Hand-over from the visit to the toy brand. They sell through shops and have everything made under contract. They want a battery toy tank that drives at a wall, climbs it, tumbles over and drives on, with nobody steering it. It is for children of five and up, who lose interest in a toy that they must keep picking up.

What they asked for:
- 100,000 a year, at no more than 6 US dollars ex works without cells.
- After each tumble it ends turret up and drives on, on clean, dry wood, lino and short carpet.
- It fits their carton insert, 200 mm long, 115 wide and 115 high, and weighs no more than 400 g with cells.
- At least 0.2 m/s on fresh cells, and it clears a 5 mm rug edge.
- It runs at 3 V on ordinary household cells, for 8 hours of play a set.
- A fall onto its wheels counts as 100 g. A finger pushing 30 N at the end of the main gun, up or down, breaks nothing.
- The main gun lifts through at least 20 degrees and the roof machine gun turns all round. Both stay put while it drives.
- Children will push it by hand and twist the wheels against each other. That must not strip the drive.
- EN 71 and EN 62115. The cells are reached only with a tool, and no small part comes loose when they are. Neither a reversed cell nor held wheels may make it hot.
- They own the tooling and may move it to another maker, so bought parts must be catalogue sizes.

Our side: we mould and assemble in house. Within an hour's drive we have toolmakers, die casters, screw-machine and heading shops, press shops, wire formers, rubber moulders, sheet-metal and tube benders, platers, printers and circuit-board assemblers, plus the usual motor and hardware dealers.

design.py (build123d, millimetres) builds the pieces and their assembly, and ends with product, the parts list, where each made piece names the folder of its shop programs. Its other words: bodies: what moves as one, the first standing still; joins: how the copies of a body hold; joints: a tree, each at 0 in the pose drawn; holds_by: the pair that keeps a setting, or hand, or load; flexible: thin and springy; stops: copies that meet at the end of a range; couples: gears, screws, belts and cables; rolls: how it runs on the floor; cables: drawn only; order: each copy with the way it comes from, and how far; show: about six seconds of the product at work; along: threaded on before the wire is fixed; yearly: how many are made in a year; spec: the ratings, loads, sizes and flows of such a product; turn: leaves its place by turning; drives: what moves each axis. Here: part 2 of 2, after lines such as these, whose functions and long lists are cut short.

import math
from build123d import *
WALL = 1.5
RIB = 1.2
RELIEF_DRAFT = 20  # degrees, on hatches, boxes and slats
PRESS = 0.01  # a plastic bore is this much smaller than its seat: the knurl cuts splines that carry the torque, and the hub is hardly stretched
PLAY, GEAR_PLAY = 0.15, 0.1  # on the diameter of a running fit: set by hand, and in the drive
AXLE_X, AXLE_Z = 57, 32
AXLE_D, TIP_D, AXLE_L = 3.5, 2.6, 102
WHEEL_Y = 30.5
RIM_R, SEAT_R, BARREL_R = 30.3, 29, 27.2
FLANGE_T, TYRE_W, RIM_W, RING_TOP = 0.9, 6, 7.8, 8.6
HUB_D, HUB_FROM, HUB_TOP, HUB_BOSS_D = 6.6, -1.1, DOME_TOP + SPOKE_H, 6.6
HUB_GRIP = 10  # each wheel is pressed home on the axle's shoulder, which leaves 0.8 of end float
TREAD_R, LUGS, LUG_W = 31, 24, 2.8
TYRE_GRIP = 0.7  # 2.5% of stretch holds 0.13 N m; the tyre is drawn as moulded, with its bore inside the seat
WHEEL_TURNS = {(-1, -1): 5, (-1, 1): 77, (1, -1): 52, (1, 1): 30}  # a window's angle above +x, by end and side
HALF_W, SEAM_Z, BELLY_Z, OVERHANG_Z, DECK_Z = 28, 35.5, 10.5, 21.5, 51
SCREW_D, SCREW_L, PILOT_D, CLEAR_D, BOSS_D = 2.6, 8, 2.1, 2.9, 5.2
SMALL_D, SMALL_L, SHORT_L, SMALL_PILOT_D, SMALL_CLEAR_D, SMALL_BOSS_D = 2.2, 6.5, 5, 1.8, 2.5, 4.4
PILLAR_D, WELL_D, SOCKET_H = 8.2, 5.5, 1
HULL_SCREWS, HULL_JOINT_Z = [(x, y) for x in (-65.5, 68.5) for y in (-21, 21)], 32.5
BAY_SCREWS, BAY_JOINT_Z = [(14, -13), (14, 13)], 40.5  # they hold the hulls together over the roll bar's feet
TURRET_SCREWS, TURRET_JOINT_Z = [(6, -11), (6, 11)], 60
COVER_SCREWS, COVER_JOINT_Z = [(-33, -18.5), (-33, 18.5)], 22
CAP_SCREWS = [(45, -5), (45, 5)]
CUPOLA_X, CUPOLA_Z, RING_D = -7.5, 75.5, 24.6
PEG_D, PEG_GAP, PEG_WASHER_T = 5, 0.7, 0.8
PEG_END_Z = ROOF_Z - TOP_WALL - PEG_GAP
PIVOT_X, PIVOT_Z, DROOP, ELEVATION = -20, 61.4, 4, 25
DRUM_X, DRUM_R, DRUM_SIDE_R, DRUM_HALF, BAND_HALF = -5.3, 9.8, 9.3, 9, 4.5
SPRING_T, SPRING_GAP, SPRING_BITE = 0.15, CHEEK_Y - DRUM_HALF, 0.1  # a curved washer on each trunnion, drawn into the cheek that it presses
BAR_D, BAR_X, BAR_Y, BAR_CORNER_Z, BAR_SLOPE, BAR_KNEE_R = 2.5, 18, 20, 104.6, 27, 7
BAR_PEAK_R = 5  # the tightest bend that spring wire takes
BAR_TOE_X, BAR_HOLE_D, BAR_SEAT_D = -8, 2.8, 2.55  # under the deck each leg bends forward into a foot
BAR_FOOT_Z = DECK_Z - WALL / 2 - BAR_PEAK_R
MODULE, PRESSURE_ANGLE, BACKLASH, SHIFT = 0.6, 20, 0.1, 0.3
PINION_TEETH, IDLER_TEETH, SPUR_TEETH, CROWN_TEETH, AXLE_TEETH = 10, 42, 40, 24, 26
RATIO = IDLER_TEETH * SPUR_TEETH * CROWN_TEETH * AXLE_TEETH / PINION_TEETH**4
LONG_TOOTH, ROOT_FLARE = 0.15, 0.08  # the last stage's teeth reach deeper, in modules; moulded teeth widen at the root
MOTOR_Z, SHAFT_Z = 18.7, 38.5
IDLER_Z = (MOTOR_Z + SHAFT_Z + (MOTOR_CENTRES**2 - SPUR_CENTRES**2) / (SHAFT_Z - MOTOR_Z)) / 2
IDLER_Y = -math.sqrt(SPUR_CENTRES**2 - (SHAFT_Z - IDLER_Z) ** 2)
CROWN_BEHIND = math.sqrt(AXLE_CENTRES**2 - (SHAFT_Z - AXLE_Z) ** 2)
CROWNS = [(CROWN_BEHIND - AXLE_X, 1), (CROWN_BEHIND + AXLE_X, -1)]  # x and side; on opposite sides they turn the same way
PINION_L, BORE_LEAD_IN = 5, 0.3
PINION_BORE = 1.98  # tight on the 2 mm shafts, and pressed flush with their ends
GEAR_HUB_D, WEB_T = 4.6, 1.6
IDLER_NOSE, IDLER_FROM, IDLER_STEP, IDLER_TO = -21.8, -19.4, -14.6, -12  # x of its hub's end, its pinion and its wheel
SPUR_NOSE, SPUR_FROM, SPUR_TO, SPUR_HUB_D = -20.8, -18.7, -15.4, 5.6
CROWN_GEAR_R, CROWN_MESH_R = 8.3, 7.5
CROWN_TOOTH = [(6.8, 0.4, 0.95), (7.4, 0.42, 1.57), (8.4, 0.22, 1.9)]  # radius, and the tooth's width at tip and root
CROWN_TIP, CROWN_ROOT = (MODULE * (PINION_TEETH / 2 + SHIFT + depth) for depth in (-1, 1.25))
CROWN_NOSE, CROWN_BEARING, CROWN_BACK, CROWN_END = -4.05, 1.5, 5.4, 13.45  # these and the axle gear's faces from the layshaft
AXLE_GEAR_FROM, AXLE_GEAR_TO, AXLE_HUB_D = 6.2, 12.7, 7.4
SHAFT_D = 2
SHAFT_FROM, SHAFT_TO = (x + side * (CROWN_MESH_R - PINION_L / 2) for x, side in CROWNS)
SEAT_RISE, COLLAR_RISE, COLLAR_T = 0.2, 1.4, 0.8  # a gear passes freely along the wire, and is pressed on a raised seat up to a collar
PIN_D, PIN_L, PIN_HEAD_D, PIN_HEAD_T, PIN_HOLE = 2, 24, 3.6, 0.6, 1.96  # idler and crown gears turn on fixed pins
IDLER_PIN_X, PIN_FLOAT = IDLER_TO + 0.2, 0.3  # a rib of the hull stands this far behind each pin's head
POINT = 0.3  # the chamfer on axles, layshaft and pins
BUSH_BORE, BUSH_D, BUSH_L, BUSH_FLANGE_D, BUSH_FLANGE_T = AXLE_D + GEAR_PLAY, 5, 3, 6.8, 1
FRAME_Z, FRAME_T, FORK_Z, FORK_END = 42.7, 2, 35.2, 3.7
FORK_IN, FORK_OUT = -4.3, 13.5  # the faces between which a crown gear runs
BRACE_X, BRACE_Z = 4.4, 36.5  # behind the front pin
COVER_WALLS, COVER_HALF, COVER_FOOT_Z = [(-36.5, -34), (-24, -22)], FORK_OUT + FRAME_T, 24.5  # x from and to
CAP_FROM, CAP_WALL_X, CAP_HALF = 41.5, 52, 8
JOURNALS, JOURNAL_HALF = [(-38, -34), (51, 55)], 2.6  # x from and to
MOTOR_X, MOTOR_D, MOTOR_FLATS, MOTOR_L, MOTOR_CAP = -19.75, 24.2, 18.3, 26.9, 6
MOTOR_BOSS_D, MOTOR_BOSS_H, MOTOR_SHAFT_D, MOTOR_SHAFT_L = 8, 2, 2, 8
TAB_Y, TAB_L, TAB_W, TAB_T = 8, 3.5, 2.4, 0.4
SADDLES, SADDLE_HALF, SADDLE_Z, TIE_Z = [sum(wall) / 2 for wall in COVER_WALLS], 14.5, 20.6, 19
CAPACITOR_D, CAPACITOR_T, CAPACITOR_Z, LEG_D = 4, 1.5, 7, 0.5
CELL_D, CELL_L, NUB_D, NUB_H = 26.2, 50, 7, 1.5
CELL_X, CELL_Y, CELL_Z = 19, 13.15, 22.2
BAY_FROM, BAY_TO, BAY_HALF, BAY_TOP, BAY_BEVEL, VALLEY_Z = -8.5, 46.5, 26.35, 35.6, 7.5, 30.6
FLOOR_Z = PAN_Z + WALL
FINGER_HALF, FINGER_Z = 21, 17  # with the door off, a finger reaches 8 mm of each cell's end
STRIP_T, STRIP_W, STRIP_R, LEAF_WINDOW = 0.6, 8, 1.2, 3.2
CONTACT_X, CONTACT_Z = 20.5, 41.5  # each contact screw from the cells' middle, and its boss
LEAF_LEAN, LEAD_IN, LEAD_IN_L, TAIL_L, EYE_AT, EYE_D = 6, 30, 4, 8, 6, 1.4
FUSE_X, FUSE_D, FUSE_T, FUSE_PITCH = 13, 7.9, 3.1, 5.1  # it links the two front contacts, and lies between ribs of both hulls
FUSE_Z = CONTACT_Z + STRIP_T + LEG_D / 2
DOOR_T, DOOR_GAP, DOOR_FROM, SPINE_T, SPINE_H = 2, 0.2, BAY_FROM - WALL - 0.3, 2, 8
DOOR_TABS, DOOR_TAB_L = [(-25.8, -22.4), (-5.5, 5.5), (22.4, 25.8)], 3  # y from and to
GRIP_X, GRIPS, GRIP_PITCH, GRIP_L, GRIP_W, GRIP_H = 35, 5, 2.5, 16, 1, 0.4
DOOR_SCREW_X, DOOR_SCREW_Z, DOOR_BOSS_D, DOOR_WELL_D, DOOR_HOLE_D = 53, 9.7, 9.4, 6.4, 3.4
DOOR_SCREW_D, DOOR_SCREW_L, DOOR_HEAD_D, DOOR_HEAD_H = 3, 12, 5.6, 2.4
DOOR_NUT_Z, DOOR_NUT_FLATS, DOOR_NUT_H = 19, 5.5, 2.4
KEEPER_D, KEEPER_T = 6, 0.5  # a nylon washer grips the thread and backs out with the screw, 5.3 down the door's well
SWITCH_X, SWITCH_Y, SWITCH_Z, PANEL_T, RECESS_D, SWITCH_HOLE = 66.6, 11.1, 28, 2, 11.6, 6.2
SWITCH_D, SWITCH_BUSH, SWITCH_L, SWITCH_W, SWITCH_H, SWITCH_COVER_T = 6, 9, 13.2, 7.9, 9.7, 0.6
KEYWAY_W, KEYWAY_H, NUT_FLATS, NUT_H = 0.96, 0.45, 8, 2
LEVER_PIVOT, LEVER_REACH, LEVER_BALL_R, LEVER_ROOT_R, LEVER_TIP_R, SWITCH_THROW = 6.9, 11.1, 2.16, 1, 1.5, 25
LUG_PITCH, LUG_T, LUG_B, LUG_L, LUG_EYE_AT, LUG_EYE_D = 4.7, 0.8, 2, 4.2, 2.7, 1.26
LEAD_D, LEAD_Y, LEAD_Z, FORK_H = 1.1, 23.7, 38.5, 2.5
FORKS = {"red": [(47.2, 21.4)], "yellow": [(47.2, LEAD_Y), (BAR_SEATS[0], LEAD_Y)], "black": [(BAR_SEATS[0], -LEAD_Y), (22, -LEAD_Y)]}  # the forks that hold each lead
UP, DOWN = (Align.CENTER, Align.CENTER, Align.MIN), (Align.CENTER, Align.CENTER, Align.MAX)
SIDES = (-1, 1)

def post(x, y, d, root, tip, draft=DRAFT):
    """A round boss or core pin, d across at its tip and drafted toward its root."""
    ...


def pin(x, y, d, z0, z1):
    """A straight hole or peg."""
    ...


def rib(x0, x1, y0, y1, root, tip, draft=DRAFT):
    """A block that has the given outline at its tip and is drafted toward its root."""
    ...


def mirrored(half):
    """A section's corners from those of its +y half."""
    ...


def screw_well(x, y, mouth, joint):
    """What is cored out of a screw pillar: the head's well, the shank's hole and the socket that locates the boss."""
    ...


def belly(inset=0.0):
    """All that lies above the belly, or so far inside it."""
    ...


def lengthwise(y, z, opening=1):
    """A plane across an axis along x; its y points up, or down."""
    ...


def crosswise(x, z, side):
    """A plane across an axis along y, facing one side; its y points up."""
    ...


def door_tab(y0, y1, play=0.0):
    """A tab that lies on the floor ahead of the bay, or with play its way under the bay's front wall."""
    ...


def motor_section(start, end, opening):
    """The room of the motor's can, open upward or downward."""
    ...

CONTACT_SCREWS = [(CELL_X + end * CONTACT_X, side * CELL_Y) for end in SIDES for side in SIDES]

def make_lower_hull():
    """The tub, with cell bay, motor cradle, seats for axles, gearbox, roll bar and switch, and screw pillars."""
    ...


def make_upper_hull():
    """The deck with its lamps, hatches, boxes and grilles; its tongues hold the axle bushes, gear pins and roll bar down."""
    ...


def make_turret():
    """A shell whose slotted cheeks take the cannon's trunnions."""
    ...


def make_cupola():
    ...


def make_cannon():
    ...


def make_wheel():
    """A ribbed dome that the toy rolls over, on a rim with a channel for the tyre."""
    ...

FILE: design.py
def make_tyre():
    with BuildPart() as tyre:
        with BuildSketch():
            with PolarLocations(TREAD_R, LUGS):
                Rectangle(4, LUG_W)
            Circle(AXLE_Z, mode=Mode.INTERSECT)
            Circle(TREAD_R)
            Circle(SEAT_R - TYRE_GRIP, mode=Mode.SUBTRACT)
        extrude(amount=TYRE_W)
    return tyre.part


def make_roll_bar():
    """One wire with its peak on the left; its feet are threaded through the deck."""
    knee_z, toe = BAR_CORNER_Z - 2 * BAR_Y * math.tan(math.radians(BAR_SLOPE)), BAR_TOE_X - BAR_X
    with BuildPart() as bar:
        with BuildLine() as path:
            FilletPolyline((toe, -BAR_Y, BAR_FOOT_Z), (0, -BAR_Y, BAR_FOOT_Z), (0, -BAR_Y, BAR_CORNER_Z), (0, BAR_Y, knee_z), (0, BAR_Y, BAR_FOOT_Z), (toe, BAR_Y, BAR_FOOT_Z),
                           radius=[BAR_PEAK_R, BAR_PEAK_R, BAR_KNEE_R, BAR_PEAK_R])
        with BuildSketch(lengthwise(-BAR_Y, BAR_FOOT_Z).offset(toe)):
            Circle(BAR_D / 2)
        sweep(path=path.wire())
    return bar.part


def make_door():
    """A shallow channel with a spine; its rear lip closes the finger's notch and takes the cells' weight to the screw."""
    half, end, foot = BAY_HALF + 0.15 - DOOR_GAP, BAY_TO + DOOR_T + DOOR_GAP, FLOOR_Z - DOOR_T
    with BuildPart() as door:
        add(rib(DOOR_FROM + DOOR_GAP, end, -half, half, foot - 1, FINGER_Z, 0))
        add(belly(WALL), mode=Mode.SUBTRACT)
        add(rib(BAY_TO + 2 * DOOR_GAP, end - DOOR_GAP, 2 * DOOR_GAP - FINGER_HALF, FINGER_HALF - 2 * DOOR_GAP, foot, FINGER_Z - DOOR_GAP))
        add(belly(WALL - DOOR_T), mode=Mode.INTERSECT)
        for y0, y1 in DOOR_TABS:
            add(door_tab(y0, y1))
        add(rib(BAY_FROM + 0.5, BAY_TO + 1, -SPINE_T / 2, SPINE_T / 2, FLOOR_Z, FLOOR_Z + SPINE_H))  # the spine, between the cells
        add(post(DOOR_SCREW_X, 0, DOOR_BOSS_D, foot, FINGER_Z))
        with Locations((GRIP_X, 0, 0)):
            with GridLocations(GRIP_PITCH, 0, GRIPS, 1):
                add(rib(-GRIP_W / 2, GRIP_W / 2, -GRIP_L / 2, GRIP_L / 2, foot, foot - GRIP_H, RELIEF_DRAFT))  # thumb grip
        add(post(DOOR_SCREW_X, 0, DOOR_WELL_D, foot, DOOR_SCREW_Z), mode=Mode.SUBTRACT)
        add(post(DOOR_SCREW_X, 0, DOOR_WELL_D, FINGER_Z, DOOR_SCREW_Z + WALL), mode=Mode.SUBTRACT)
        add(pin(DOOR_SCREW_X, 0, DOOR_HOLE_D, foot, FINGER_Z), mode=Mode.SUBTRACT)
    return door.part


def crown_fork(x, side, start, end):
    """The length of a frame in which a crown gear runs: a plate with its window, and two cheeks."""
    inner, outer, top = side * (FORK_IN - FRAME_T), side * (FORK_OUT + FRAME_T), FRAME_Z + FRAME_T
    with BuildPart() as fork:
        add(rib(start, end, inner, outer, top, FRAME_Z, 0))
        for y in (FORK_IN - FRAME_T, FORK_OUT):
            add(rib(start, end, side * (y + 0.05), side * (y + FRAME_T - 0.1), FRAME_Z, FORK_Z))
        add(rib(x - CROWN_GEAR_R, x + CROWN_GEAR_R, side * (CROWN_TIP - 0.7), side * (CROWN_BACK + 0.4), top, FRAME_Z, 0), mode=Mode.SUBTRACT)
        add(crosswise(x, SHAFT_Z, side) * pin(0, 0, PIN_HOLE, -HALF_W, HALF_W), mode=Mode.SUBTRACT)
    return fork.part


def journal(x0, x1):
    """The lug that hangs from a frame's plate round the layshaft."""
    return rib(x0, x1, -JOURNAL_HALF, JOURNAL_HALF, FRAME_Z + 0.5, SHAFT_Z - JOURNAL_HALF)


def journal_pocket(x0, x1):
    """What is cored out over a journal, so that its bore doesn't sink."""
    return post((x0 + x1) / 2, 0, FRAME_T, FRAME_Z + FRAME_T, SHAFT_Z + JOURNAL_HALF)


def make_drive_cover():
    """The gearbox's front frame. Its two walls carry layshaft and idler, and keep the motor in its saddles."""
    (x, side), start, end, top = CROWNS[0], COVER_WALLS[0][0], COVER_WALLS[1][1], FRAME_Z + FRAME_T
    with BuildPart() as cover:
        for x0, x1 in COVER_WALLS:
            add(rib(x0 + 0.15, x1 - 0.15, 0.2 - COVER_HALF, COVER_HALF - 0.2, FRAME_Z, COVER_FOOT_Z))
        add(motor_section(MOTOR_X - MOTOR_L, MOTOR_X, -1), mode=Mode.SUBTRACT)
        add(rib(start - 0.1, end + 0.1, -COVER_HALF, COVER_HALF, top, FRAME_Z, 0))
        add(rib(COVER_WALLS[0][1] + 1, COVER_WALLS[1][0] - 1, 3 - COVER_HALF, JOURNAL_HALF + 2, top, FRAME_Z, 0), mode=Mode.SUBTRACT)  # for greasing
        add(crown_fork(x, side, x - FORK_END, start + 1))
        add(rib(x + BRACE_X, x + BRACE_X + WALL, side * AXLE_GEAR_FROM, side * (FORK_OUT + 1), FRAME_Z, BRACE_Z))
        add(journal(*JOURNALS[0]))
        add(journal_pocket(*JOURNALS[0]), mode=Mode.SUBTRACT)
        add(rib(start + 1, end - 1, JOURNAL_HALF + 3, JOURNAL_HALF + 3 + WALL, FRAME_Z, COVER_FOOT_Z + 5))  # ties the walls together
        for x, y in COVER_SCREWS:
            add(post(x, y, PILLAR_D, top, COVER_JOINT_Z - SOCKET_H))
            add(screw_well(x, y, top, COVER_JOINT_Z), mode=Mode.SUBTRACT)
        add(lengthwise(0, SHAFT_Z) * pin(0, 0, SHAFT_D + GEAR_PLAY, JOURNALS[0][0] - 1, end + 1), mode=Mode.SUBTRACT)
        floor = IDLER_PIN_X - PIN_L  # the idler's pin is pressed home in a blind hole, which leaves the gear 0.4 of end float
        add(rib(floor - WALL, start + 1, IDLER_Y - PIN_D, IDLER_Y + PIN_D, top, IDLER_Z - PIN_D))
        add(lengthwise(IDLER_Y, IDLER_Z) * pin(0, 0, PIN_HOLE, floor, end + 1), mode=Mode.SUBTRACT)
    return cover.part


def make_shaft_cap():
    """The gearbox's rear frame; its leg keeps the door's nut in its pocket."""
    (x, side), top = CROWNS[1], FRAME_Z + FRAME_T
    with BuildPart() as cap:
        add(crown_fork(x, side, CAP_WALL_X, x + FORK_END))
        add(rib(CAP_FROM, CAP_WALL_X + FRAME_T, -CAP_HALF, CAP_HALF, top, FRAME_Z, 0))
        add(rib(CAP_WALL_X + 0.1, CAP_WALL_X + FRAME_T, side * CROWN_BACK, side * (FORK_IN - 1), FRAME_Z, FORK_Z))
        add(rib(CAP_WALL_X + 0.3, CAP_WALL_X + FRAME_T - 0.2, -FRAME_T, FRAME_T, FRAME_Z, DOOR_SCREW_Z + DOOR_SCREW_L + 0.6))
        add(journal(*JOURNALS[1]))
        add(journal_pocket(*JOURNALS[1]), mode=Mode.SUBTRACT)
        add(lengthwise(0, SHAFT_Z) * pin(0, 0, SHAFT_D + GEAR_PLAY, JOURNALS[1][0] - 1, JOURNALS[1][1] + 1), mode=Mode.SUBTRACT)
        for x, y in CAP_SCREWS:
            add(pin(x, y, SMALL_CLEAR_D, FRAME_Z, top), mode=Mode.SUBTRACT)
    return cap.part


def gear_outline(teeth, shift, flare=0.0, addendum=1.0, dedendum=1.25):
    """Involute teeth, the first of them on +x."""
    alpha = math.radians(PRESSURE_ANGLE)
    pitch = MODULE * teeth / 2
    base, root, tip = pitch * math.cos(alpha), pitch + MODULE * (shift - dedendum), pitch + MODULE * (shift + addendum)
    thick = MODULE * (math.pi / 2 + 2 * shift * math.tan(alpha)) - BACKLASH

    def flank(r, way, middle=0.0):
        lean = math.acos(min(base / r, 1))
        turn = middle + way * (thick / 2 / pitch + math.tan(alpha) - alpha - math.tan(lean) + lean)
        return r * math.cos(turn), r * math.sin(turn)

    radii = [max(base, root) + (tip - max(base, root)) * f for f in (0, 0.4, 1)]
    with BuildLine() as tooth:
        for way in SIDES:
            ThreePointArc([flank(r, way) for r in radii])
            if root < base:
                Line(flank(root, way, way * flare / root), flank(base, way))
        RadiusArc(flank(tip, -1), flank(tip, 1), -tip)
        RadiusArc(flank(root, 1, flare / root), flank(root, -1, 2 * math.pi / teeth - flare / root), -root)
    with BuildSketch() as outline:
        make_face([edge.rotate(Axis.Z, 360 * k / teeth) for k in range(teeth) for edge in tooth.edges()])
    return outline.sketch


def make_pinion():
    with BuildPart() as pinion:
        extrude(gear_outline(PINION_TEETH, SHIFT), PINION_L)
        add(pin(0, 0, PINION_BORE, 0, PINION_L), mode=Mode.SUBTRACT)
        chamfer(pinion.edges().group_by(Axis.Z)[0].sort_by(SortBy.LENGTH)[-1], BORE_LEAD_IN)
    return pinion.part


def rim_bore(teeth):
    return MODULE * (teeth - 3) - 2 * RIB


def gear_wheel(teeth, z0, z1, hub_d, **tooth):
    """A moulded wheel with a web in its middle, between rim and hub."""
    middle = (z0 + z1) / 2
    with BuildPart() as wheel:
        with BuildSketch(Plane.XY.offset(z0)):
            add(gear_outline(teeth, -SHIFT, **tooth))
        extrude(amount=z1 - z0)
        for way, face in zip(SIDES, (z0, z1)):
            add(post(0, 0, rim_bore(teeth), face, middle + way * WEB_T / 2), mode=Mode.SUBTRACT)
            add(post(0, 0, hub_d, middle, face))
    return wheel.part


def make_idler_gear():
    """Wheel and pinion in one, free on a pin beside the motor."""
    with BuildPart() as gear:
        add(gear_wheel(IDLER_TEETH, IDLER_STEP, IDLER_TO, GEAR_HUB_D))
        with BuildSketch(Plane.XY.offset(IDLER_FROM)):
            add(gear_outline(PINION_TEETH, SHIFT, ROOT_FLARE))
        extrude(amount=(IDLER_STEP + IDLER_TO) / 2 - IDLER_FROM)
        add(post(0, 0, GEAR_HUB_D, IDLER_FROM, IDLER_NOSE))
        add(pin(0, 0, PIN_D + GEAR_PLAY, IDLER_NOSE, IDLER_TO), mode=Mode.SUBTRACT)
        chamfer(gear.edges().group_by(Axis.Z)[-1].filter_by(GeomType.CIRCLE).sort_by_distance((0, 0, IDLER_TO))[0], BORE_LEAD_IN)
    return gear.part


def make_spur_gear():
    with BuildPart() as gear:
        add(gear_wheel(SPUR_TEETH, SPUR_FROM, SPUR_TO, SPUR_HUB_D))
        add(post(0, 0, SPUR_HUB_D - 0.1, SPUR_FROM, SPUR_NOSE))
        add(pin(0, 0, SHAFT_D + SEAT_RISE - PRESS, SPUR_NOSE, SPUR_TO), mode=Mode.SUBTRACT)
        chamfer(gear.edges().group_by(Axis.Z)[0].sort_by(SortBy.RADIUS)[0], BORE_LEAD_IN)
    return gear.part


def make_crown_gear():
    """Face teeth for the layshaft's pinion, and on their back the pinion that drives the axle; free on its pin."""
    with BuildPart() as tooth:
        for radius, tip, root in CROWN_TOOTH:
            with BuildSketch(Plane.YZ.offset(radius)):
                Polygon(*mirrored([(tip / 2, CROWN_TIP), (root / 2, CROWN_ROOT)]), align=None)
        loft(ruled=True)
        add(pin(0, 0, 2 * CROWN_GEAR_R, 0, CROWN_BACK), mode=Mode.INTERSECT)
    with BuildPart() as gear:
        add(pin(0, 0, 2 * CROWN_GEAR_R, CROWN_ROOT, CROWN_BACK))
        with PolarLocations(0, CROWN_TEETH, 180 / CROWN_TEETH):
            add(tooth.part)
        with BuildSketch(Plane.XY.offset(CROWN_BACK)):
            add(gear_outline(PINION_TEETH, SHIFT, ROOT_FLARE, dedendum=1.25 + LONG_TOOTH))
        extrude(amount=CROWN_END - POINT - CROWN_BACK)
        add(pin(0, 0, GEAR_HUB_D - 0.2, CROWN_BACK, CROWN_END))
        add(post(0, 0, GEAR_HUB_D, CROWN_ROOT, CROWN_NOSE))
        add(pin(0, 0, PIN_D + GEAR_PLAY, CROWN_NOSE, CROWN_END), mode=Mode.SUBTRACT)
        add(post(0, 0, PIN_D + 3 * GEAR_PLAY, CROWN_NOSE, CROWN_BEARING), mode=Mode.SUBTRACT)  # leads the pin in
    return gear.part


def make_axle_gear():
    with BuildPart() as gear:
        add(gear_wheel(AXLE_TEETH, AXLE_GEAR_FROM, AXLE_GEAR_TO, AXLE_HUB_D, flare=ROOT_FLARE, addendum=1 + LONG_TOOTH))
        add(pin(0, 0, AXLE_D + SEAT_RISE - PRESS, AXLE_GEAR_FROM, AXLE_GEAR_TO), mode=Mode.SUBTRACT)
        chamfer(gear.edges().group_by(Axis.Z)[-1].filter_by(GeomType.CIRCLE).sort_by_distance((0, 0, AXLE_GEAR_TO))[0], BORE_LEAD_IN)
    return gear.part


def stepped(steps):
    """The half section of a headed wire, from (diameter, from, to) along it; both ends are pointed."""
    (r0, z0), *middle, (r1, z1) = [(d / 2, z) for d, start, end in steps for z in (start, end)]
    return [(0, z0), (r0 - POINT, z0), (r0, z0 + POINT), *middle, (r1, z1 - POINT), (r1 - POINT, z1), (0, z1)]


def rod(steps):
    with BuildPart() as wire:
        with BuildSketch(Plane.XZ):
            Polygon(*stepped(steps), align=None)
        revolve(axis=Axis.Z)
    return wire.part


AXLE_SHOULDER, AXLE_COLLAR, SHAFT_COLLAR = WHEEL_Y + HUB_TOP - HUB_GRIP, AXLE_GEAR_TO + COLLAR_T, SPUR_NOSE - COLLAR_T
AXLE_STEPS = [(TIP_D, -AXLE_L / 2, -AXLE_SHOULDER), (AXLE_D, -AXLE_SHOULDER, AXLE_GEAR_FROM), (AXLE_D + SEAT_RISE, AXLE_GEAR_FROM, AXLE_GEAR_TO),
              (AXLE_D + COLLAR_RISE, AXLE_GEAR_TO, AXLE_COLLAR), (AXLE_D, AXLE_COLLAR, AXLE_SHOULDER), (TIP_D, AXLE_SHOULDER, AXLE_L / 2)]
SHAFT_STEPS = [(SHAFT_D, SHAFT_FROM, SHAFT_COLLAR), (SHAFT_D + COLLAR_RISE, SHAFT_COLLAR, SPUR_NOSE), (SHAFT_D + SEAT_RISE, SPUR_NOSE, SPUR_TO), (SHAFT_D, SPUR_TO, SHAFT_TO)]
PIN_STEPS = [(PIN_HEAD_D, -PIN_HEAD_T, 0), (PIN_D, 0, PIN_L)]


def make_axle():
    return rod(AXLE_STEPS)


def make_layshaft():
    return rod(SHAFT_STEPS)


def make_gear_pin():
    return rod(PIN_STEPS)


def make_axle_bush():
    with BuildPart() as bush:
        Cylinder(BUSH_FLANGE_D / 2, BUSH_FLANGE_T, align=UP)
        Cylinder(BUSH_D / 2, BUSH_L, align=DOWN)
        chamfer(bush.edges().group_by(Axis.Z)[0], POINT)
        Hole(BUSH_BORE / 2)
        fillet(bush.edges().filter_by(GeomType.CIRCLE).group_by(Axis.Z)[-1], 0.25)
    return bush.part


# A contact leaf, along its strip from the screw: the foot, a bend down, the leaf, and a bend back that leads the cell in
LEAN = math.radians(LEAF_LEAN)
LEAF_L = (CONTACT_Z - CELL_Z - STRIP_R * (1 + math.sin(LEAN)) - (STRIP_R + STRIP_T) * math.sin(LEAN)) / math.cos(LEAN)
KNEE_X = CELL_L / 2 - CONTACT_X - STRIP_R * math.cos(LEAN) + LEAF_L * math.sin(LEAN) + (STRIP_R + STRIP_T) * (1 - math.cos(LEAN))


def contact_leaf():
    middle = STRIP_R + STRIP_T / 2
    with BuildPart() as leaf:
        with BuildLine(Plane.XZ) as path:
            knee = JernArc((KNEE_X, STRIP_T / 2), (1, 0), middle, -90 - LEAF_LEAN)
            straight = PolarLine(knee @ 1, LEAF_L, -90 - LEAF_LEAN)
            crest = JernArc(straight @ 1, straight % 1, middle, LEAD_IN)
            PolarLine(crest @ 1, LEAD_IN_L, LEAD_IN - 90 - LEAF_LEAN)
        with BuildSketch(Plane((KNEE_X, 0, STRIP_T / 2), x_dir=(0, 1, 0), z_dir=(1, 0, 0))):
            Rectangle(STRIP_W, STRIP_T)
        sweep(path=path.wire())
    return leaf.part


def make_cell_contact():
    with BuildPart() as contact:
        with BuildSketch() as foot:
            with Locations((-TAIL_L, 0)):
                Rectangle(TAIL_L + KNEE_X, STRIP_W, align=(Align.MIN, Align.CENTER))
            fillet(foot.vertices().group_by(Axis.X)[0], 2)
            Circle(SMALL_CLEAR_D / 2, mode=Mode.SUBTRACT)
            with Locations((-EYE_AT, 0)):
                Circle(EYE_D / 2, mode=Mode.SUBTRACT)
        extrude(amount=STRIP_T)
        add(contact_leaf())
    return contact.part


def make_switch_bush():
    with BuildPart() as bush:
        Cylinder(SWITCH_D / 2, SWITCH_BUSH, align=UP)
        chamfer(bush.edges().group_by(Axis.Z)[-1], 0.4)
        with Locations((SWITCH_D / 2, 0, 0)):
            Box(2 * KEYWAY_H, KEYWAY_W, SWITCH_BUSH, align=UP, mode=Mode.SUBTRACT)
        add(pin(0, 0, 2 * LEVER_BALL_R + 0.1, SWITCH_BUSH / 2, SWITCH_BUSH), mode=Mode.SUBTRACT)
        Box(SWITCH_L, SWITCH_W, SWITCH_COVER_T, align=DOWN)
    return bush.part


def make_switch_case():
    with BuildPart() as case:
        with Locations((0, 0, -SWITCH_COVER_T)):
            Box(SWITCH_L - 0.4, SWITCH_W - 0.4, SWITCH_H - SWITCH_COVER_T, align=DOWN)
        chamfer(case.edges().group_by(Axis.Z)[0], 0.5)
    return case.part


def make_switch_lugs():
    with BuildPart() as lugs:
        with Locations((0, 0, -SWITCH_H), (-LUG_PITCH, 0, -SWITCH_H)):
            Box(LUG_T, LUG_B, LUG_L, align=DOWN)
        with Locations(Location((0, 0, -SWITCH_H - LUG_EYE_AT), (0, 90, 0))):
            Cylinder(LUG_EYE_D / 2, SWITCH_L, mode=Mode.SUBTRACT)
    return lugs.part


def make_switch_lever():
    with BuildPart() as lever:
        with Locations(Location((0, 0, LEVER_PIVOT), (0, -SWITCH_THROW / 2, 0))):  # off
            Sphere(LEVER_BALL_R)
            Cone(LEVER_ROOT_R, LEVER_TIP_R, LEVER_REACH, align=UP)
            with Locations((0, 0, LEVER_REACH)):
                Sphere(LEVER_TIP_R)
    return lever.part


def nut(d, flats, height):
    with BuildPart() as hexagon:
        with BuildSketch():
            RegularPolygon(flats / 2, 6, major_radius=False)
            Circle(d / 2, mode=Mode.SUBTRACT)
        extrude(amount=height)
    return hexagon.part


def make_motor():
    with BuildPart() as motor:
        for less, top, length in ((0, 0, MOTOR_L - MOTOR_CAP), (1, MOTOR_CAP - MOTOR_L, MOTOR_CAP)):  # steel can, plastic end cap
            with BuildSketch(Plane.XY.offset(top)):
                Circle((MOTOR_D - less) / 2)
                Rectangle(MOTOR_D + 1, MOTOR_FLATS - less, mode=Mode.INTERSECT)
            extrude(amount=-length)
        fillet(motor.faces().sort_by(Axis.Z)[-1].edges(), 0.9)
        Cylinder(MOTOR_BOSS_D / 2, MOTOR_BOSS_H, align=UP)
        Cylinder(MOTOR_SHAFT_D / 2 + 0.02, 2 * MOTOR_BOSS_H + 2, mode=Mode.SUBTRACT)
        with Locations((0, 0, -MOTOR_L)):
            Cylinder(MOTOR_BOSS_D / 2, TAB_L / 2, align=DOWN)
            with GridLocations(2 * TAB_Y, 0, 2, 1):
                Box(TAB_T, TAB_W, TAB_L, align=DOWN)
    return motor.part


def make_motor_shaft():
    with BuildPart() as shaft:
        add(pin(0, 0, MOTOR_SHAFT_D, -MOTOR_BOSS_H - 0.9, MOTOR_SHAFT_L))
        chamfer(shaft.edges().group_by(Axis.Z)[-1], 0.2)
    return shaft.part


def make_cell():
    with BuildPart() as cell:  # IEC R14 at its largest
        add(pin(0, 0, CELL_D, -CELL_L / 2, CELL_L / 2 - NUB_H))
        fillet(cell.edges().filter_by(GeomType.CIRCLE), 0.8)
        add(pin(0, 0, NUB_D, 0, CELL_L / 2))
    return cell.part


def make_fuse():
    """Its legs are spread to the eyes of the two front contacts."""
    eye_x, dip = CELL_X - CONTACT_X + EYE_AT - FUSE_X, -2 * STRIP_T - LEG_D
    with BuildPart() as fuse:
        Cylinder(FUSE_D / 2, FUSE_T)
        fillet(fuse.edges().filter_by(GeomType.CIRCLE), 1)
        for side in SIDES:
            with BuildLine() as leg:
                FilletPolyline((0, side * FUSE_PITCH / 2, 0), (eye_x, side * FUSE_PITCH / 2, 0), (eye_x, side * CELL_Y, 0), (eye_x, side * CELL_Y, dip), radius=LEG_D)
            with BuildSketch(lengthwise(side * FUSE_PITCH / 2, 0)):
                Circle(LEG_D / 2)
            sweep(path=leg.wire())
    return fuse.part


def make_capacitor():
    with BuildPart() as capacitor:
        with BuildLine(Plane.YZ) as legs:
            FilletPolyline((-TAB_Y, TAB_W / 2), (-TAB_Y, CAPACITOR_Z - 1), (TAB_Y, CAPACITOR_Z - 1), (TAB_Y, TAB_W / 2), radius=1.5)
        with BuildSketch(Plane((0, -TAB_Y, TAB_W / 2))):
            Circle(LEG_D / 2)
        sweep(path=legs.wire())
        with Locations(Plane((0, 0, CAPACITOR_Z), z_dir=(1, 0, 0))):
            Cylinder(CAPACITOR_D / 2, CAPACITOR_T)
    return capacitor.part


def tapping_screw(d, length):
    head, high = 1.9 * d, 0.83 * d
    with BuildPart() as screw:
        with BuildSketch(Plane.XZ):
            Polygon((0, -length), (0.1 * d, -length), (d / 2, 0.8 * d - length), (d / 2, 0), (head / 2, 0), (head / 2, 0.58 * high), (head / 3, high), (0, high), align=None)
        revolve(axis=Axis.Z)
        with Locations((0, 0, high)):  # cross recess
            Box(d, d / 5, high, mode=Mode.SUBTRACT)
            Box(d / 5, d, high, mode=Mode.SUBTRACT)
    return screw.part


def make_door_screw():
    with BuildPart() as screw:  # ISO 7045
        Cylinder(DOOR_HEAD_D / 2, DOOR_HEAD_H, align=UP)
        chamfer(screw.edges().group_by(Axis.Z)[-1], DOOR_HEAD_H / 2)
        Cylinder(DOOR_SCREW_D / 2, DOOR_SCREW_L, align=DOWN)
        chamfer(screw.edges().group_by(Axis.Z)[0], 0.35)
        with Locations((0, 0, DOOR_HEAD_H)):  # cross recess
            Box(DOOR_SCREW_D, DOOR_SCREW_D / 5, DOOR_HEAD_H, mode=Mode.SUBTRACT)
            Box(DOOR_SCREW_D / 5, DOOR_SCREW_D, DOOR_HEAD_H, mode=Mode.SUBTRACT)
    return screw.part


def washer(bore, d, thickness):
    with BuildPart() as ring:
        Cylinder(d / 2, thickness, align=UP)
        Hole(bore / 2)
    return ring.part


def spring_washer(bore, d, height):
    bow, turns = (height - SPRING_T) / 2, [math.radians(15 * k) for k in range(24)]
    rims = [Edge.make_spline([(r * math.cos(a), r * math.sin(a), bow + bow * math.cos(2 * a)) for a in turns], periodic=True) for r in (bore / 2, d / 2)]
    with BuildPart() as ring:
        extrude(Face.make_surface_from_curves(*rims), amount=SPRING_T, dir=(0, 0, 1))
    return ring.part


def along(origin, z_dir, x_dir):
    return Plane(origin, x_dir=x_dir, z_dir=z_dir).location


def at_wheel(end, side, out=0.0):
    turn = math.radians(WHEEL_TURNS[end, side])
    return along((end * AXLE_X, side * (WHEEL_Y + out), AXLE_Z), (0, side, 0), (math.cos(turn), 0, math.sin(turn)))


def from_below(x, y, z):
    return Location((x, y, z), (180, 0, 0))


def meshed(teeth, mate, across, up):
    """The turn that lets a gear mesh with a mate that lies so far across and up, and has a tooth on its own +x."""
    toward = math.degrees(math.atan2(up, across))
    return Rot(0, 0, toward + ((toward + 180) * mate + 180) / teeth)


X, Y, Z = (1, 0, 0), (0, 1, 0), (0, 0, 1)
LUG_Z = SWITCH_Z + SWITCH_H + LUG_EYE_AT
TAB_X = MOTOR_X - MOTOR_L - TAB_L + 1

if __name__ == "__main__":
    wheel, tyre, axle, axle_gear, bush = make_wheel(), make_tyre(), make_axle(), make_axle_gear(), make_axle_bush()
    cell, contact, pinion, crown, gear_pin = make_cell(), make_cell_contact(), make_pinion(), make_crown_gear(), make_gear_pin()
    screw, cap_screw, contact_screw = tapping_screw(SCREW_D, SCREW_L), tapping_screw(SMALL_D, SMALL_L), tapping_screw(SMALL_D, SHORT_L)
    spring = spring_washer(4.3, 8, SPRING_GAP + SPRING_BITE)
    at_motor, at_switch = along((MOTOR_X, 0, MOTOR_Z), X, Y), along((SWITCH_X, SWITCH_Y, SWITCH_Z), (0, 0, -1), X)
    at_axles = [crosswise(x - CROWN_BEHIND, AXLE_Z, side).location * meshed(AXLE_TEETH, PINION_TEETH, -side * CROWN_BEHIND, SHAFT_Z - AXLE_Z) for x, side in CROWNS]
    assembly = Compound(children=[
        Location() * make_lower_hull(),  # Lower hull-1
        Location() * make_upper_hull(),  # Upper hull-1
        Location() * make_turret(),  # Turret-1
        Location((CUPOLA_X, 0, CUPOLA_Z)) * make_cupola(),  # Cupola-1
        Location((PIVOT_X, 0, PIVOT_Z), (0, -DROOP, 0)) * make_cannon(),  # Cannon-1
        Location((BAR_X, 0, 0)) * make_roll_bar(),  # Roll bar-1
        *[at_wheel(end, side) * wheel for end, side in WHEEL_TURNS],  # Wheel
        *[at_wheel(end, side, FLANGE_T) * tyre for end, side in WHEEL_TURNS],  # Tyre
        *[place * axle for place in at_axles],  # Axle
        *[place * axle_gear for place in at_axles],  # Axle gear
        *[along((end * AXLE_X, side * HALF_W, AXLE_Z), (0, side, 0), Z) * bush for end, side in WHEEL_TURNS],  # Axle bush
        *[crosswise(x, SHAFT_Z, side).location * crown for x, side in CROWNS],  # Crown gear
        *[crosswise(x, SHAFT_Z, side).offset(FORK_IN - FRAME_T).location * gear_pin for x, side in CROWNS],  # Gear pin
        along((IDLER_PIN_X, IDLER_Y, IDLER_Z), (-1, 0, 0), Y) * gear_pin,  # Gear pin-3
        lengthwise(IDLER_Y, IDLER_Z).location * make_idler_gear(),  # Idler gear-1
        lengthwise(0, SHAFT_Z).location * make_layshaft(),  # Layshaft-1
        lengthwise(0, SHAFT_Z).location * meshed(SPUR_TEETH, PINION_TEETH, IDLER_Y, IDLER_Z - SHAFT_Z) * make_spur_gear(),  # Spur gear-1
        at_motor * make_motor(),  # Motor-1
        at_motor * make_motor_shaft(),  # Motor shaft-1
        at_motor * Pos(0, 0, MOTOR_SHAFT_L - PINION_L) * meshed(PINION_TEETH, IDLER_TEETH, IDLER_Y, IDLER_Z - MOTOR_Z) * pinion,  # Pinion-1
        *[along((x - end * PINION_L, 0, SHAFT_Z), (end, 0, 0), Y) * pinion for x, end in zip((SHAFT_FROM, SHAFT_TO), SIDES)],  # Pinion
        Location((FUSE_X, 0, FUSE_Z)) * make_fuse(),  # Fuse-1
        Location((MOTOR_X - MOTOR_L - 0.9, 0, MOTOR_Z)) * make_capacitor(),  # Capacitor-1
        Location() * make_drive_cover(),  # Drive cover-1
        Location() * make_shaft_cap(),  # Shaft cap-1
        *[along((CELL_X, side * CELL_Y, CELL_Z), (side, 0, 0), Z) * cell for side in SIDES],  # Cell
        *[Location((x, y, CONTACT_Z), (0, 0, 180 if x < CELL_X else 0)) * contact for x, y in CONTACT_SCREWS],  # Cell contact
        Location() * make_door(),  # Battery door-1
        from_below(DOOR_SCREW_X, 0, DOOR_SCREW_Z) * make_door_screw(),  # Door screw-1

        Location((DOOR_SCREW_X, 0, DOOR_NUT_Z)) * nut(DOOR_SCREW_D, DOOR_NUT_FLATS, DOOR_NUT_H),  # Door nut-1
        Location((DOOR_SCREW_X, 0, FINGER_Z - KEEPER_T)) * washer(DOOR_SCREW_D, KEEPER_D, KEEPER_T),  # Keeper washer-1
        at_switch * make_switch_bush(),  # Switch bush-1
        at_switch * make_switch_case(),  # Switch case-1
        at_switch * make_switch_lugs(),  # Switch terminals-1
        at_switch * make_switch_lever(),  # Switch lever-1
        at_switch * Pos(0, 0, PANEL_T) * nut(SWITCH_D, NUT_FLATS, NUT_H),  # Switch nut-1
        *[along((PIVOT_X, side * DRUM_HALF, PIVOT_Z), (0, side, 0), X) * spring for side in SIDES],  # Spring washer
        Location((CUPOLA_X, 0, PEG_END_Z)) * spring_washer(5.3, 9, PEG_GAP),  # Cupola spring-1
        from_below(CUPOLA_X, 0, PEG_END_Z) * washer(3.2, 9, PEG_WASHER_T),  # Cupola washer-1
        from_below(CUPOLA_X, 0, PEG_END_Z - PEG_WASHER_T) * screw,  # Screw-1
        *[from_below(x, y, TURRET_JOINT_Z - WALL) * screw for x, y in TURRET_SCREWS],  # Screw
        *[Location((x, y, COVER_JOINT_Z + WALL)) * screw for x, y in COVER_SCREWS],  # Screw
        *[from_below(x, y, HULL_JOINT_Z - WALL) * screw for x, y in HULL_SCREWS],  # Screw
        *[from_below(x, y, BAY_JOINT_Z - WALL) * screw for x, y in BAY_SCREWS],  # Screw
        *[Location((x, y, FRAME_Z + FRAME_T)) * cap_screw for x, y in CAP_SCREWS],  # Cap screw
        *[Location((x, y, CONTACT_Z + STRIP_T)) * contact_screw for x, y in CONTACT_SCREWS],  # Contact screw
    ])

GREEN, YELLOW = "#1c8c42 plastic", "#e2d428 plastic"
SPRING_STEEL = {"material": "spring steel", "finish": "bright steel", "flexible": True}
MOTOR = "small brushed DC motor 260, 3 V, 9000 rpm, stall 6 mN m at 2.2 A"
SWITCH = "toggle switch M6, on-off, SPST, 3 A 250 V"
MOTOR_RPM, MOTOR_TORQUE, MOTOR_STALL = 7000, 0.0014, 0.0035  # at best efficiency, and stalled at the 1.35 A that new cells give through the fuse
EFFICIENCY = 0.62  # three greased spur stages at 0.9 and a crown stage at 0.85, with their bearings


def copies(name, *numbers):
    return [f"{name}-{n}" for n in numbers]


def lead(colour, *points):
    return {"d": LEAD_D, "finish": f"{colour} plastic", "through": [["hull", list(place), list(way)] for place, way in points]}


def put(names, way, travel):
    return {"put": names if isinstance(names, list) else [names], "from": list(way), "travel": travel}


BELOW, AHEAD, LEFT = (0, 0, -1), (-1, 0, 0), (0, -1, 0)
TAIL_EYE_X, EYE_Z = CELL_X + CONTACT_X - EYE_AT, CONTACT_Z + STRIP_T + LEAD_D / 2
LEVER_ASIDE = 1.2  # hole and nut pass over the tilted lever
HEIGHT = 102
LANDING = (-0.61, 0, -0.79)  # square to the floor when the toy lies on its rear tyres and the bar's peak

product = {
    "name": "Flipping battery toy tank",
    "yearly": 100000,
    "pieces": {
        "Lower hull": {"folder": "lower_hull", "material": "ABS", "finish": GREEN},
        "Upper hull": {"folder": "upper_hull", "material": "ABS", "finish": GREEN},
        "Turret": {"folder": "turret", "material": "ABS", "finish": GREEN},
        "Cupola": {"folder": "cupola", "material": "ABS", "finish": GREEN},
        "Cannon": {"folder": "cannon", "material": "ABS", "finish": GREEN},
        "Battery door": {"folder": "battery_door", "material": "ABS", "finish": GREEN},
        "Drive cover": {"folder": "drive_cover", "material": "acetal (POM)", "finish": "white plastic"},
        "Shaft cap": {"folder": "shaft_cap", "material": "acetal (POM)", "finish": "white plastic"},
        "Wheel": {"folder": "wheel", "material": "ABS", "finish": YELLOW},
        "Tyre": {"folder": "tyre", "material": "rubber NR", "finish": "black rubber"},
        "Roll bar": {"folder": "roll_bar", "material": "spring steel", "finish": "nickel"},
        "Axle": {"folder": "axle", "material": "steel C45", "finish": "zinc steel"},
        "Layshaft": {"folder": "layshaft", "material": "steel C45", "finish": "zinc steel"},
        "Axle bush": {"folder": "axle_bush", "material": "brass C260", "finish": "brass"},
        "Axle gear": {"folder": "axle_gear", "material": "PA6", "finish": "#e8e2cc plastic"},
        "Gear pin": {"folder": "gear_pin", "material": "steel C45", "finish": "zinc steel"},
        "Crown gear": {"folder": "crown_gear", "material": "acetal (POM)", "finish": "white plastic"},
        "Idler gear": {"folder": "idler_gear", "material": "PA6", "finish": "#e8e2cc plastic"},
        "Spur gear": {"folder": "spur_gear", "material": "acetal (POM)", "finish": "white plastic"},
        "Pinion": {"folder": "pinion", "material": "brass C360", "finish": "brass"},
        "Cell contact": {"folder": "cell_contact", "material": "phosphor bronze", "finish": "nickel", "flexible": True},
        "Motor": {"bought": MOTOR, "material": "steel", "finish": "zinc steel", "grams": 27.7},
        "Motor shaft": {"bought": MOTOR, "material": "steel", "finish": "steel", "grams": 0.3},
        "Cell": {"bought": "alkaline cell C (IEC LR14), 1.5 V", "material": "steel", "finish": "dark blue paint", "grams": 67},
        "Fuse": {"bought": "resettable PTC fuse, radial, 0.5 A hold, 1.0 A trip, 0.5 ohm, 60 V", "material": "epoxy", "finish": "orange plastic", "grams": 0.3},
        "Capacitor": {"bought": "ceramic disc capacitor 100 nF 16 V", "material": "ceramic", "finish": "brown plastic", "grams": 0.1},
        "Switch bush": {"bought": SWITCH, "material": "brass", "finish": "nickel plated", "grams": 1.7,
                        "threads": [{"male": True, "d": SWITCH_D, "pitch": 0.75, "from": [0, 0, 0.5], "to": [0, 0, SWITCH_BUSH]}]},
        "Switch case": {"bought": SWITCH, "material": "thermoset plastic", "finish": "black plastic", "grams": 1.2},
        "Switch terminals": {"bought": SWITCH, "material": "brass", "finish": "tinned", "grams": 0.12},
        "Switch lever": {"bought": SWITCH, "material": "brass", "finish": "chrome", "grams": 0.9},
        "Switch nut": {"bought": "thin panel nut M6x0.75, hexagon 8, 2 thick, brass", "material": "brass", "finish": "nickel plated", "grams": 0.45,
                       "threads": [{"male": False, "d": SWITCH_D, "pitch": 0.75, "from": [0, 0, 0], "to": [0, 0, NUT_H]}]},
        "Keeper washer": {"bought": "screw retaining washer for M3, 6 x 0.5, nylon", "material": "pa66", "finish": "white nylon", "grams": 0.01,
                          "threads": [{"male": False, "d": DOOR_SCREW_D, "pitch": 0.5, "from": [0, 0, 0], "to": [0, 0, KEEPER_T]}]},
        "Door screw": {"bought": f"ISO7045 M{DOOR_SCREW_D}x{DOOR_SCREW_L}"},
        "Door nut": {"bought": f"ISO4032 M{DOOR_SCREW_D}"},
        "Spring washer": {"bought": "curved spring washer 4.3 x 8 x 0.15, free height 1.0, 8 N at 0.6", **SPRING_STEEL, "grams": 0.04},
        "Cupola spring": {"bought": "curved spring washer 5.3 x 9 x 0.15, free height 1.1, 5 N at 0.7", **SPRING_STEEL, "grams": 0.05},
        "Cupola washer": {"bought": "large or penny washer ISO7093 M3, 9 x 0.8, zinc steel", "material": "mild steel", "finish": "zinc steel", "grams": 0.35},
        "Screw": {"bought": f"TAPPING {SCREW_D}x{SCREW_L}"},
        "Cap screw": {"bought": f"TAPPING {SMALL_D}x{SMALL_L}"},
        "Contact screw": {"bought": f"TAPPING {SMALL_D}x{SHORT_L}"},
    },
    "bodies": {
        "hull": ["Lower hull-1"],
        "front axle": ["Axle-1", "Axle gear-1", *copies("Wheel", 1, 2), *copies("Tyre", 1, 2)],
        "rear axle": ["Axle-2", "Axle gear-2", *copies("Wheel", 3, 4), *copies("Tyre", 3, 4)],
        "front crown": ["Crown gear-1"],
        "rear crown": ["Crown gear-2"],
        "layshaft": ["Layshaft-1", "Spur gear-1", *copies("Pinion", 2, 3)],
        "idler": ["Idler gear-1"],
        "rotor": ["Motor shaft-1", "Pinion-1"],
        "cannon": ["Cannon-1"],
        "cupola": ["Cupola-1", "Cupola washer-1", "Screw-1"],
        "lever": ["Switch lever-1"],
    },
    "joins": [
        *[[f"Wheel-{n}", f"Axle-{(n + 1) // 2}", "press"] for n in (1, 2, 3, 4)],
        *[[f"Tyre-{n}", f"Wheel-{n}", "press"] for n in (1, 2, 3, 4)],  # stretched into its channel
        *[[f"Axle gear-{n}", f"Axle-{n}", "press"] for n in (1, 2)],
        *[[gear, "Layshaft-1", "press"] for gear in ("Spur gear-1", "Pinion-2", "Pinion-3")],
        ["Pinion-1", "Motor shaft-1", "press"],
        *[[f"Gear pin-{n}", frame, "press"] for n, frame in enumerate(("Drive cover-1", "Shaft cap-1", "Drive cover-1"), 1)],
        *[["Fuse-1", contact, "solder"] for contact in copies("Cell contact", 1, 2)],
        ["Capacitor-1", "Motor-1", "solder"],
    ],
    "joints": [
        {"name": "rear axle", "type": "hinge", "on": "hull", "moves": "rear axle", "at": [AXLE_X, 0, AXLE_Z], "axis": LEFT},
        {"name": "front axle", "type": "hinge", "on": "hull", "moves": "front axle", "at": [-AXLE_X, 0, AXLE_Z], "axis": LEFT},
        *[{"name": name, "type": "hinge", "on": "hull", "moves": name, "at": [x, 0, SHAFT_Z], "axis": LEFT} for name, (x, _) in zip(("front crown", "rear crown"), CROWNS)],
        {"name": "layshaft", "type": "hinge", "on": "hull", "moves": "layshaft", "at": [0, 0, SHAFT_Z], "axis": X},
        {"name": "idler", "type": "hinge", "on": "hull", "moves": "idler", "at": [IDLER_STEP, IDLER_Y, IDLER_Z], "axis": X},
        {"name": "motor", "type": "hinge", "on": "hull", "moves": "rotor", "at": [MOTOR_X, 0, MOTOR_Z], "axis": X},
        {"name": "cannon", "type": "hinge", "on": "hull", "moves": "cannon", "at": [PIVOT_X, 0, PIVOT_Z], "axis": Y, "range": [0, ELEVATION],
         "holds_by": ["Spring washer-1", "Cannon-1"]},
        {"name": "cupola", "type": "hinge", "on": "hull", "moves": "cupola", "at": [CUPOLA_X, 0, CUPOLA_Z], "axis": Z,
         "holds_by": ["Cupola spring-1", "Cupola washer-1"]},
        {"name": "switch", "type": "hinge", "on": "hull", "moves": "lever", "at": [SWITCH_X, SWITCH_Y, SWITCH_Z - LEVER_PIVOT], "axis": LEFT, "range": [0, SWITCH_THROW],
         "holds_by": ["Switch bush-1", "Switch lever-1"]},
    ],
    "stops": [
        {"joint": "cannon", "at": 0, "between": ["Cannon-1", "Upper hull-1"]},
        {"joint": "cannon", "at": ELEVATION, "between": ["Cannon-1", "Turret-1"]},
    ],
    "couples": [
        {"follows": "rear crown", "drive": "rear axle", "ratio": -AXLE_TEETH / PINION_TEETH, "between": ["Crown gear-2", "Axle gear-2"]},
        {"follows": "layshaft", "drive": "rear crown", "ratio": CROWN_TEETH / PINION_TEETH, "between": ["Pinion-3", "Crown gear-2"]},
        {"follows": "idler", "drive": "layshaft", "ratio": -SPUR_TEETH / PINION_TEETH, "between": ["Idler gear-1", "Spur gear-1"]},
        {"follows": "motor", "drive": "idler", "ratio": -IDLER_TEETH / PINION_TEETH, "between": ["Pinion-1", "Idler gear-1"]},
        {"follows": "front crown", "drive": "layshaft", "ratio": PINION_TEETH / CROWN_TEETH, "between": ["Crown gear-1", "Pinion-2"]},
        {"follows": "front axle", "drive": "front crown", "ratio": -PINION_TEETH / AXLE_TEETH, "between": ["Axle gear-1", "Crown gear-1"]},
    ],
    "drives": [{"joint": "rear axle", "by": ["Motor-1", "Motor shaft-1"], "rated": MOTOR_TORQUE * RATIO * EFFICIENCY, "peak": MOTOR_STALL * RATIO * EFFICIENCY,
                "speed": MOTOR_RPM * 6 / RATIO}],
    "rolls": {"along": AHEAD, "wheels": [["front axle", "Tyre-1"], ["front axle", "Tyre-2"], ["rear axle", "Tyre-3"], ["rear axle", "Tyre-4"]], "driven_by": "rear axle"},
    # One rail: 3 V from two C cells in series through the fuse, with 0.85 ohm in new cells, fuse and leads of 0.2 mm2.
    # It gives 0.25 A on the level, 0.7 A for the second or two of a climb (0.1 N m), and 1.35 A and 0.23 N m stalled, which trips the fuse.
    # Half-used cells still give 0.16 N m and 1 A stalled; under the trip current the motor takes less than 1.4 W, which it bears.
    # Red: plus contact to the switch's middle lug. Yellow: the outer lug to the motor.
    # Black: motor to the minus contact. The switch is the only stop; there is no driver, brake or sensor.
    "cables": [
        lead("red", ((TAIL_EYE_X, CELL_Y, EYE_Z), (0, 1, 0.3)), ((TAIL_EYE_X + 5, BAR_Y + 0.5, CONTACT_Z), (3, 1, -1)), *[((x, y, LEAD_Z), X) for x, y in FORKS["red"]],
             ((AXLE_X, BAR_Y - 1.5, LUG_Z - 1), (2, -1, 0)), ((SWITCH_X - LUG_T, SWITCH_Y + LUG_B, LUG_Z), (1, -1, 0)), ((SWITCH_X, SWITCH_Y + LUG_B / 2, LUG_Z), (1, -1, 0))),
        lead("yellow", ((SWITCH_X - LUG_PITCH - LUG_T / 2, SWITCH_Y, LUG_Z), (-1, 0.3, 0)), ((AXLE_X - 2, BAR_Y - 2, LUG_Z + 1.5), (-1, 2, 0)),
             *[((x, y, LEAD_Z), AHEAD) for x, y in FORKS["yellow"]], ((COVER_SCREWS[1][0], LEAD_Y + 0.5, AXLE_Z - 3), (-3, 0, -1)),
             ((-40, BAR_Y - 1, SADDLE_Z + 4), (0, -3, -1)), ((-45, SADDLE_HALF - 0.7, SADDLE_Z), (-3, 0, -1)), ((TAB_X, TAB_Y + TAB_T / 2, MOTOR_Z), LEFT)),
        lead("black", ((TAB_X, -TAB_Y - TAB_T / 2, MOTOR_Z), LEFT), ((COVER_SCREWS[0][0], -LEAD_Y - 0.5, AXLE_Z), (2, 0, 1)), ((IDLER_FROM, -LEAD_Y, LEAD_Z), X),
             *[((x, y, LEAD_Z), X) for x, y in FORKS["black"]], ((TAIL_EYE_X - 1, -BAR_Y + 1, EYE_Z), (1, 2, 0.5)), ((TAIL_EYE_X, -CELL_Y, EYE_Z), (0, 1, -0.3))),
    ],
    # The leads are soldered to motor, switch and rear contacts on the bench, and go in with them; the gearbox is greased. Neither is a step
    "order": [
        {"put": ["Lower hull-1"]},
        put("Door nut-1", Z, 25),
        {"group": "rear axle unit", "steps": [{"put": ["Axle-2"]}, put("Axle gear-2", Y, 70)]},
        put("@rear axle unit", Z, 25),
        {"put": [f"Switch {part}-1" for part in ("bush", "case", "terminals", "lever")], "path": [[0, 0, SWITCH_BUSH + 0.5], [LEVER_ASIDE, 0, 0], [0, 0, 25]]},
        {"put": ["Switch nut-1"], "path": [[0, 0, PANEL_T - SWITCH_BUSH - 0.5], [-LEVER_ASIDE, 0, 0], [0, 0, -15]]},
        {"group": "motor unit", "steps": [{"put": ["Motor-1", "Motor shaft-1"]}, put("Pinion-1", X, 10), put("Capacitor-1", Z, 15)]},
        put("@motor unit", Z, 40),
        {"group": "front axle unit", "steps": [{"put": ["Axle-1"]}, put("Axle gear-1", LEFT, 70)]},
        put("@front axle unit", Z, 25),
        put(copies("Axle bush", 1, 3), LEFT, 30),
        put(copies("Axle bush", 2, 4), Y, 30),
        {"group": "gearbox", "steps": [
            {"put": ["Drive cover-1"]},
            {"group": "layshaft unit", "steps": [{"put": ["Layshaft-1"]}, put("Spur gear-1", X, 85)]}, put("@layshaft unit", X, 30),
            put("Pinion-2", AHEAD, 15), put("Idler gear-1", X, 90), put("Gear pin-3", X, 90), put("Crown gear-1", AHEAD, 15), put("Gear pin-1", LEFT, 30),
            put("Shaft cap-1", X, 25), put("Pinion-3", X, 20), put("Crown gear-2", X, 15), put("Gear pin-2", Y, 30)]},
        put("@gearbox", Z, 35),
        put([*copies("Screw", 4, 5), *copies("Cap screw", 1, 2)], Z, 35),
        {"group": "link", "steps": [{"put": ["Fuse-1"]}, put(copies("Cell contact", 1, 2), BELOW, 5)]},
        put("@link", Z, 30),
        put(copies("Cell contact", 3, 4), Z, 30),
        put(copies("Contact screw", 1, 2, 3, 4), Z, 10),
        {"group": "turret unit", "steps": [
            {"put": ["Turret-1"]}, put("Cupola-1", Z, 10), put("Cupola spring-1", BELOW, 25), put("Cupola washer-1", BELOW, 25), put("Screw-1", BELOW, 30),
            {"group": "gun", "steps": [{"put": ["Cannon-1"]}, put("Spring washer-1", LEFT, 5), put("Spring washer-2", Y, 5)]}, put("@gun", BELOW, 25)]},
        {"group": "top", "steps": [
            {"put": ["Upper hull-1"]},
            {**put("Roll bar-1", Z, 30), "turn": {"at": [BAR_X - BAR_PEAK_R, 0, BAR_FOOT_Z + BAR_PEAK_R], "axis": LEFT, "angle": 90}},
            {"put": ["@turret unit"], "path": [[0, 0, TURRET_JOINT_Z + SOCKET_H + 0.5 - DECK_Z], [-20, 0, 0], [0, 0, 45]]},
            put(copies("Screw", 2, 3), BELOW, 35)]},
        put("@top", Z, 30),
        put(copies("Screw", 6, 7, 8, 9, 10, 11), BELOW, 40),
        *[step for n, (end, side) in enumerate(WHEEL_TURNS, 1) for step in (
            {"group": f"wheel {n}", "steps": [{"put": [f"Wheel-{n}"]}, put(f"Tyre-{n}", (0, -side, 0), 12)]}, put(f"@wheel {n}", (0, side, 0), 25))],
        put("Cell-1", BELOW, 35),
        put("Cell-2", BELOW, 35),
        {"group": "door", "steps": [{"put": ["Battery door-1"]}, put("Keeper washer-1", Z, 5)]},
        {"put": ["@door"], "path": [[DOOR_TAB_L + 1.8, 0, 0], [0, 0, -15]]},
        put("Door screw-1", BELOW, 15),
    ],
    "show": [
        {"move": {"cannon": ELEVATION, "cupola": -60}, "seconds": 1.2},
        {"move": {"switch": SWITCH_THROW}, "seconds": 0.5},
        {"move": {"rear axle": 1080}, "seconds": 2.5, "steady": True},
        {"move": {"switch": 0}, "seconds": 0.5},
        {"move": {"cannon": 0, "cupola": 60}, "seconds": 1.3},
    ],
    "spec": {
        "size": [178, 103, HEIGHT],
        "grams": 360,
        "volts": 3,
        "loads": [
            {"on": "Roll bar-1", "newtons": 53, "way": LANDING, "at": [BAR_X, BAR_PEAK_R - BAR_Y, HEIGHT]},  # the 62 mJ of a flip on a hard floor
            {"joint": "cannon", "newtons": 30},  # a finger at the muzzle, against either stop
            {"on": "Battery door-1", "newtons": 130, "way": BELOW},  # both cells at 100 g, in a fall onto the wheels
        ],
    },
}
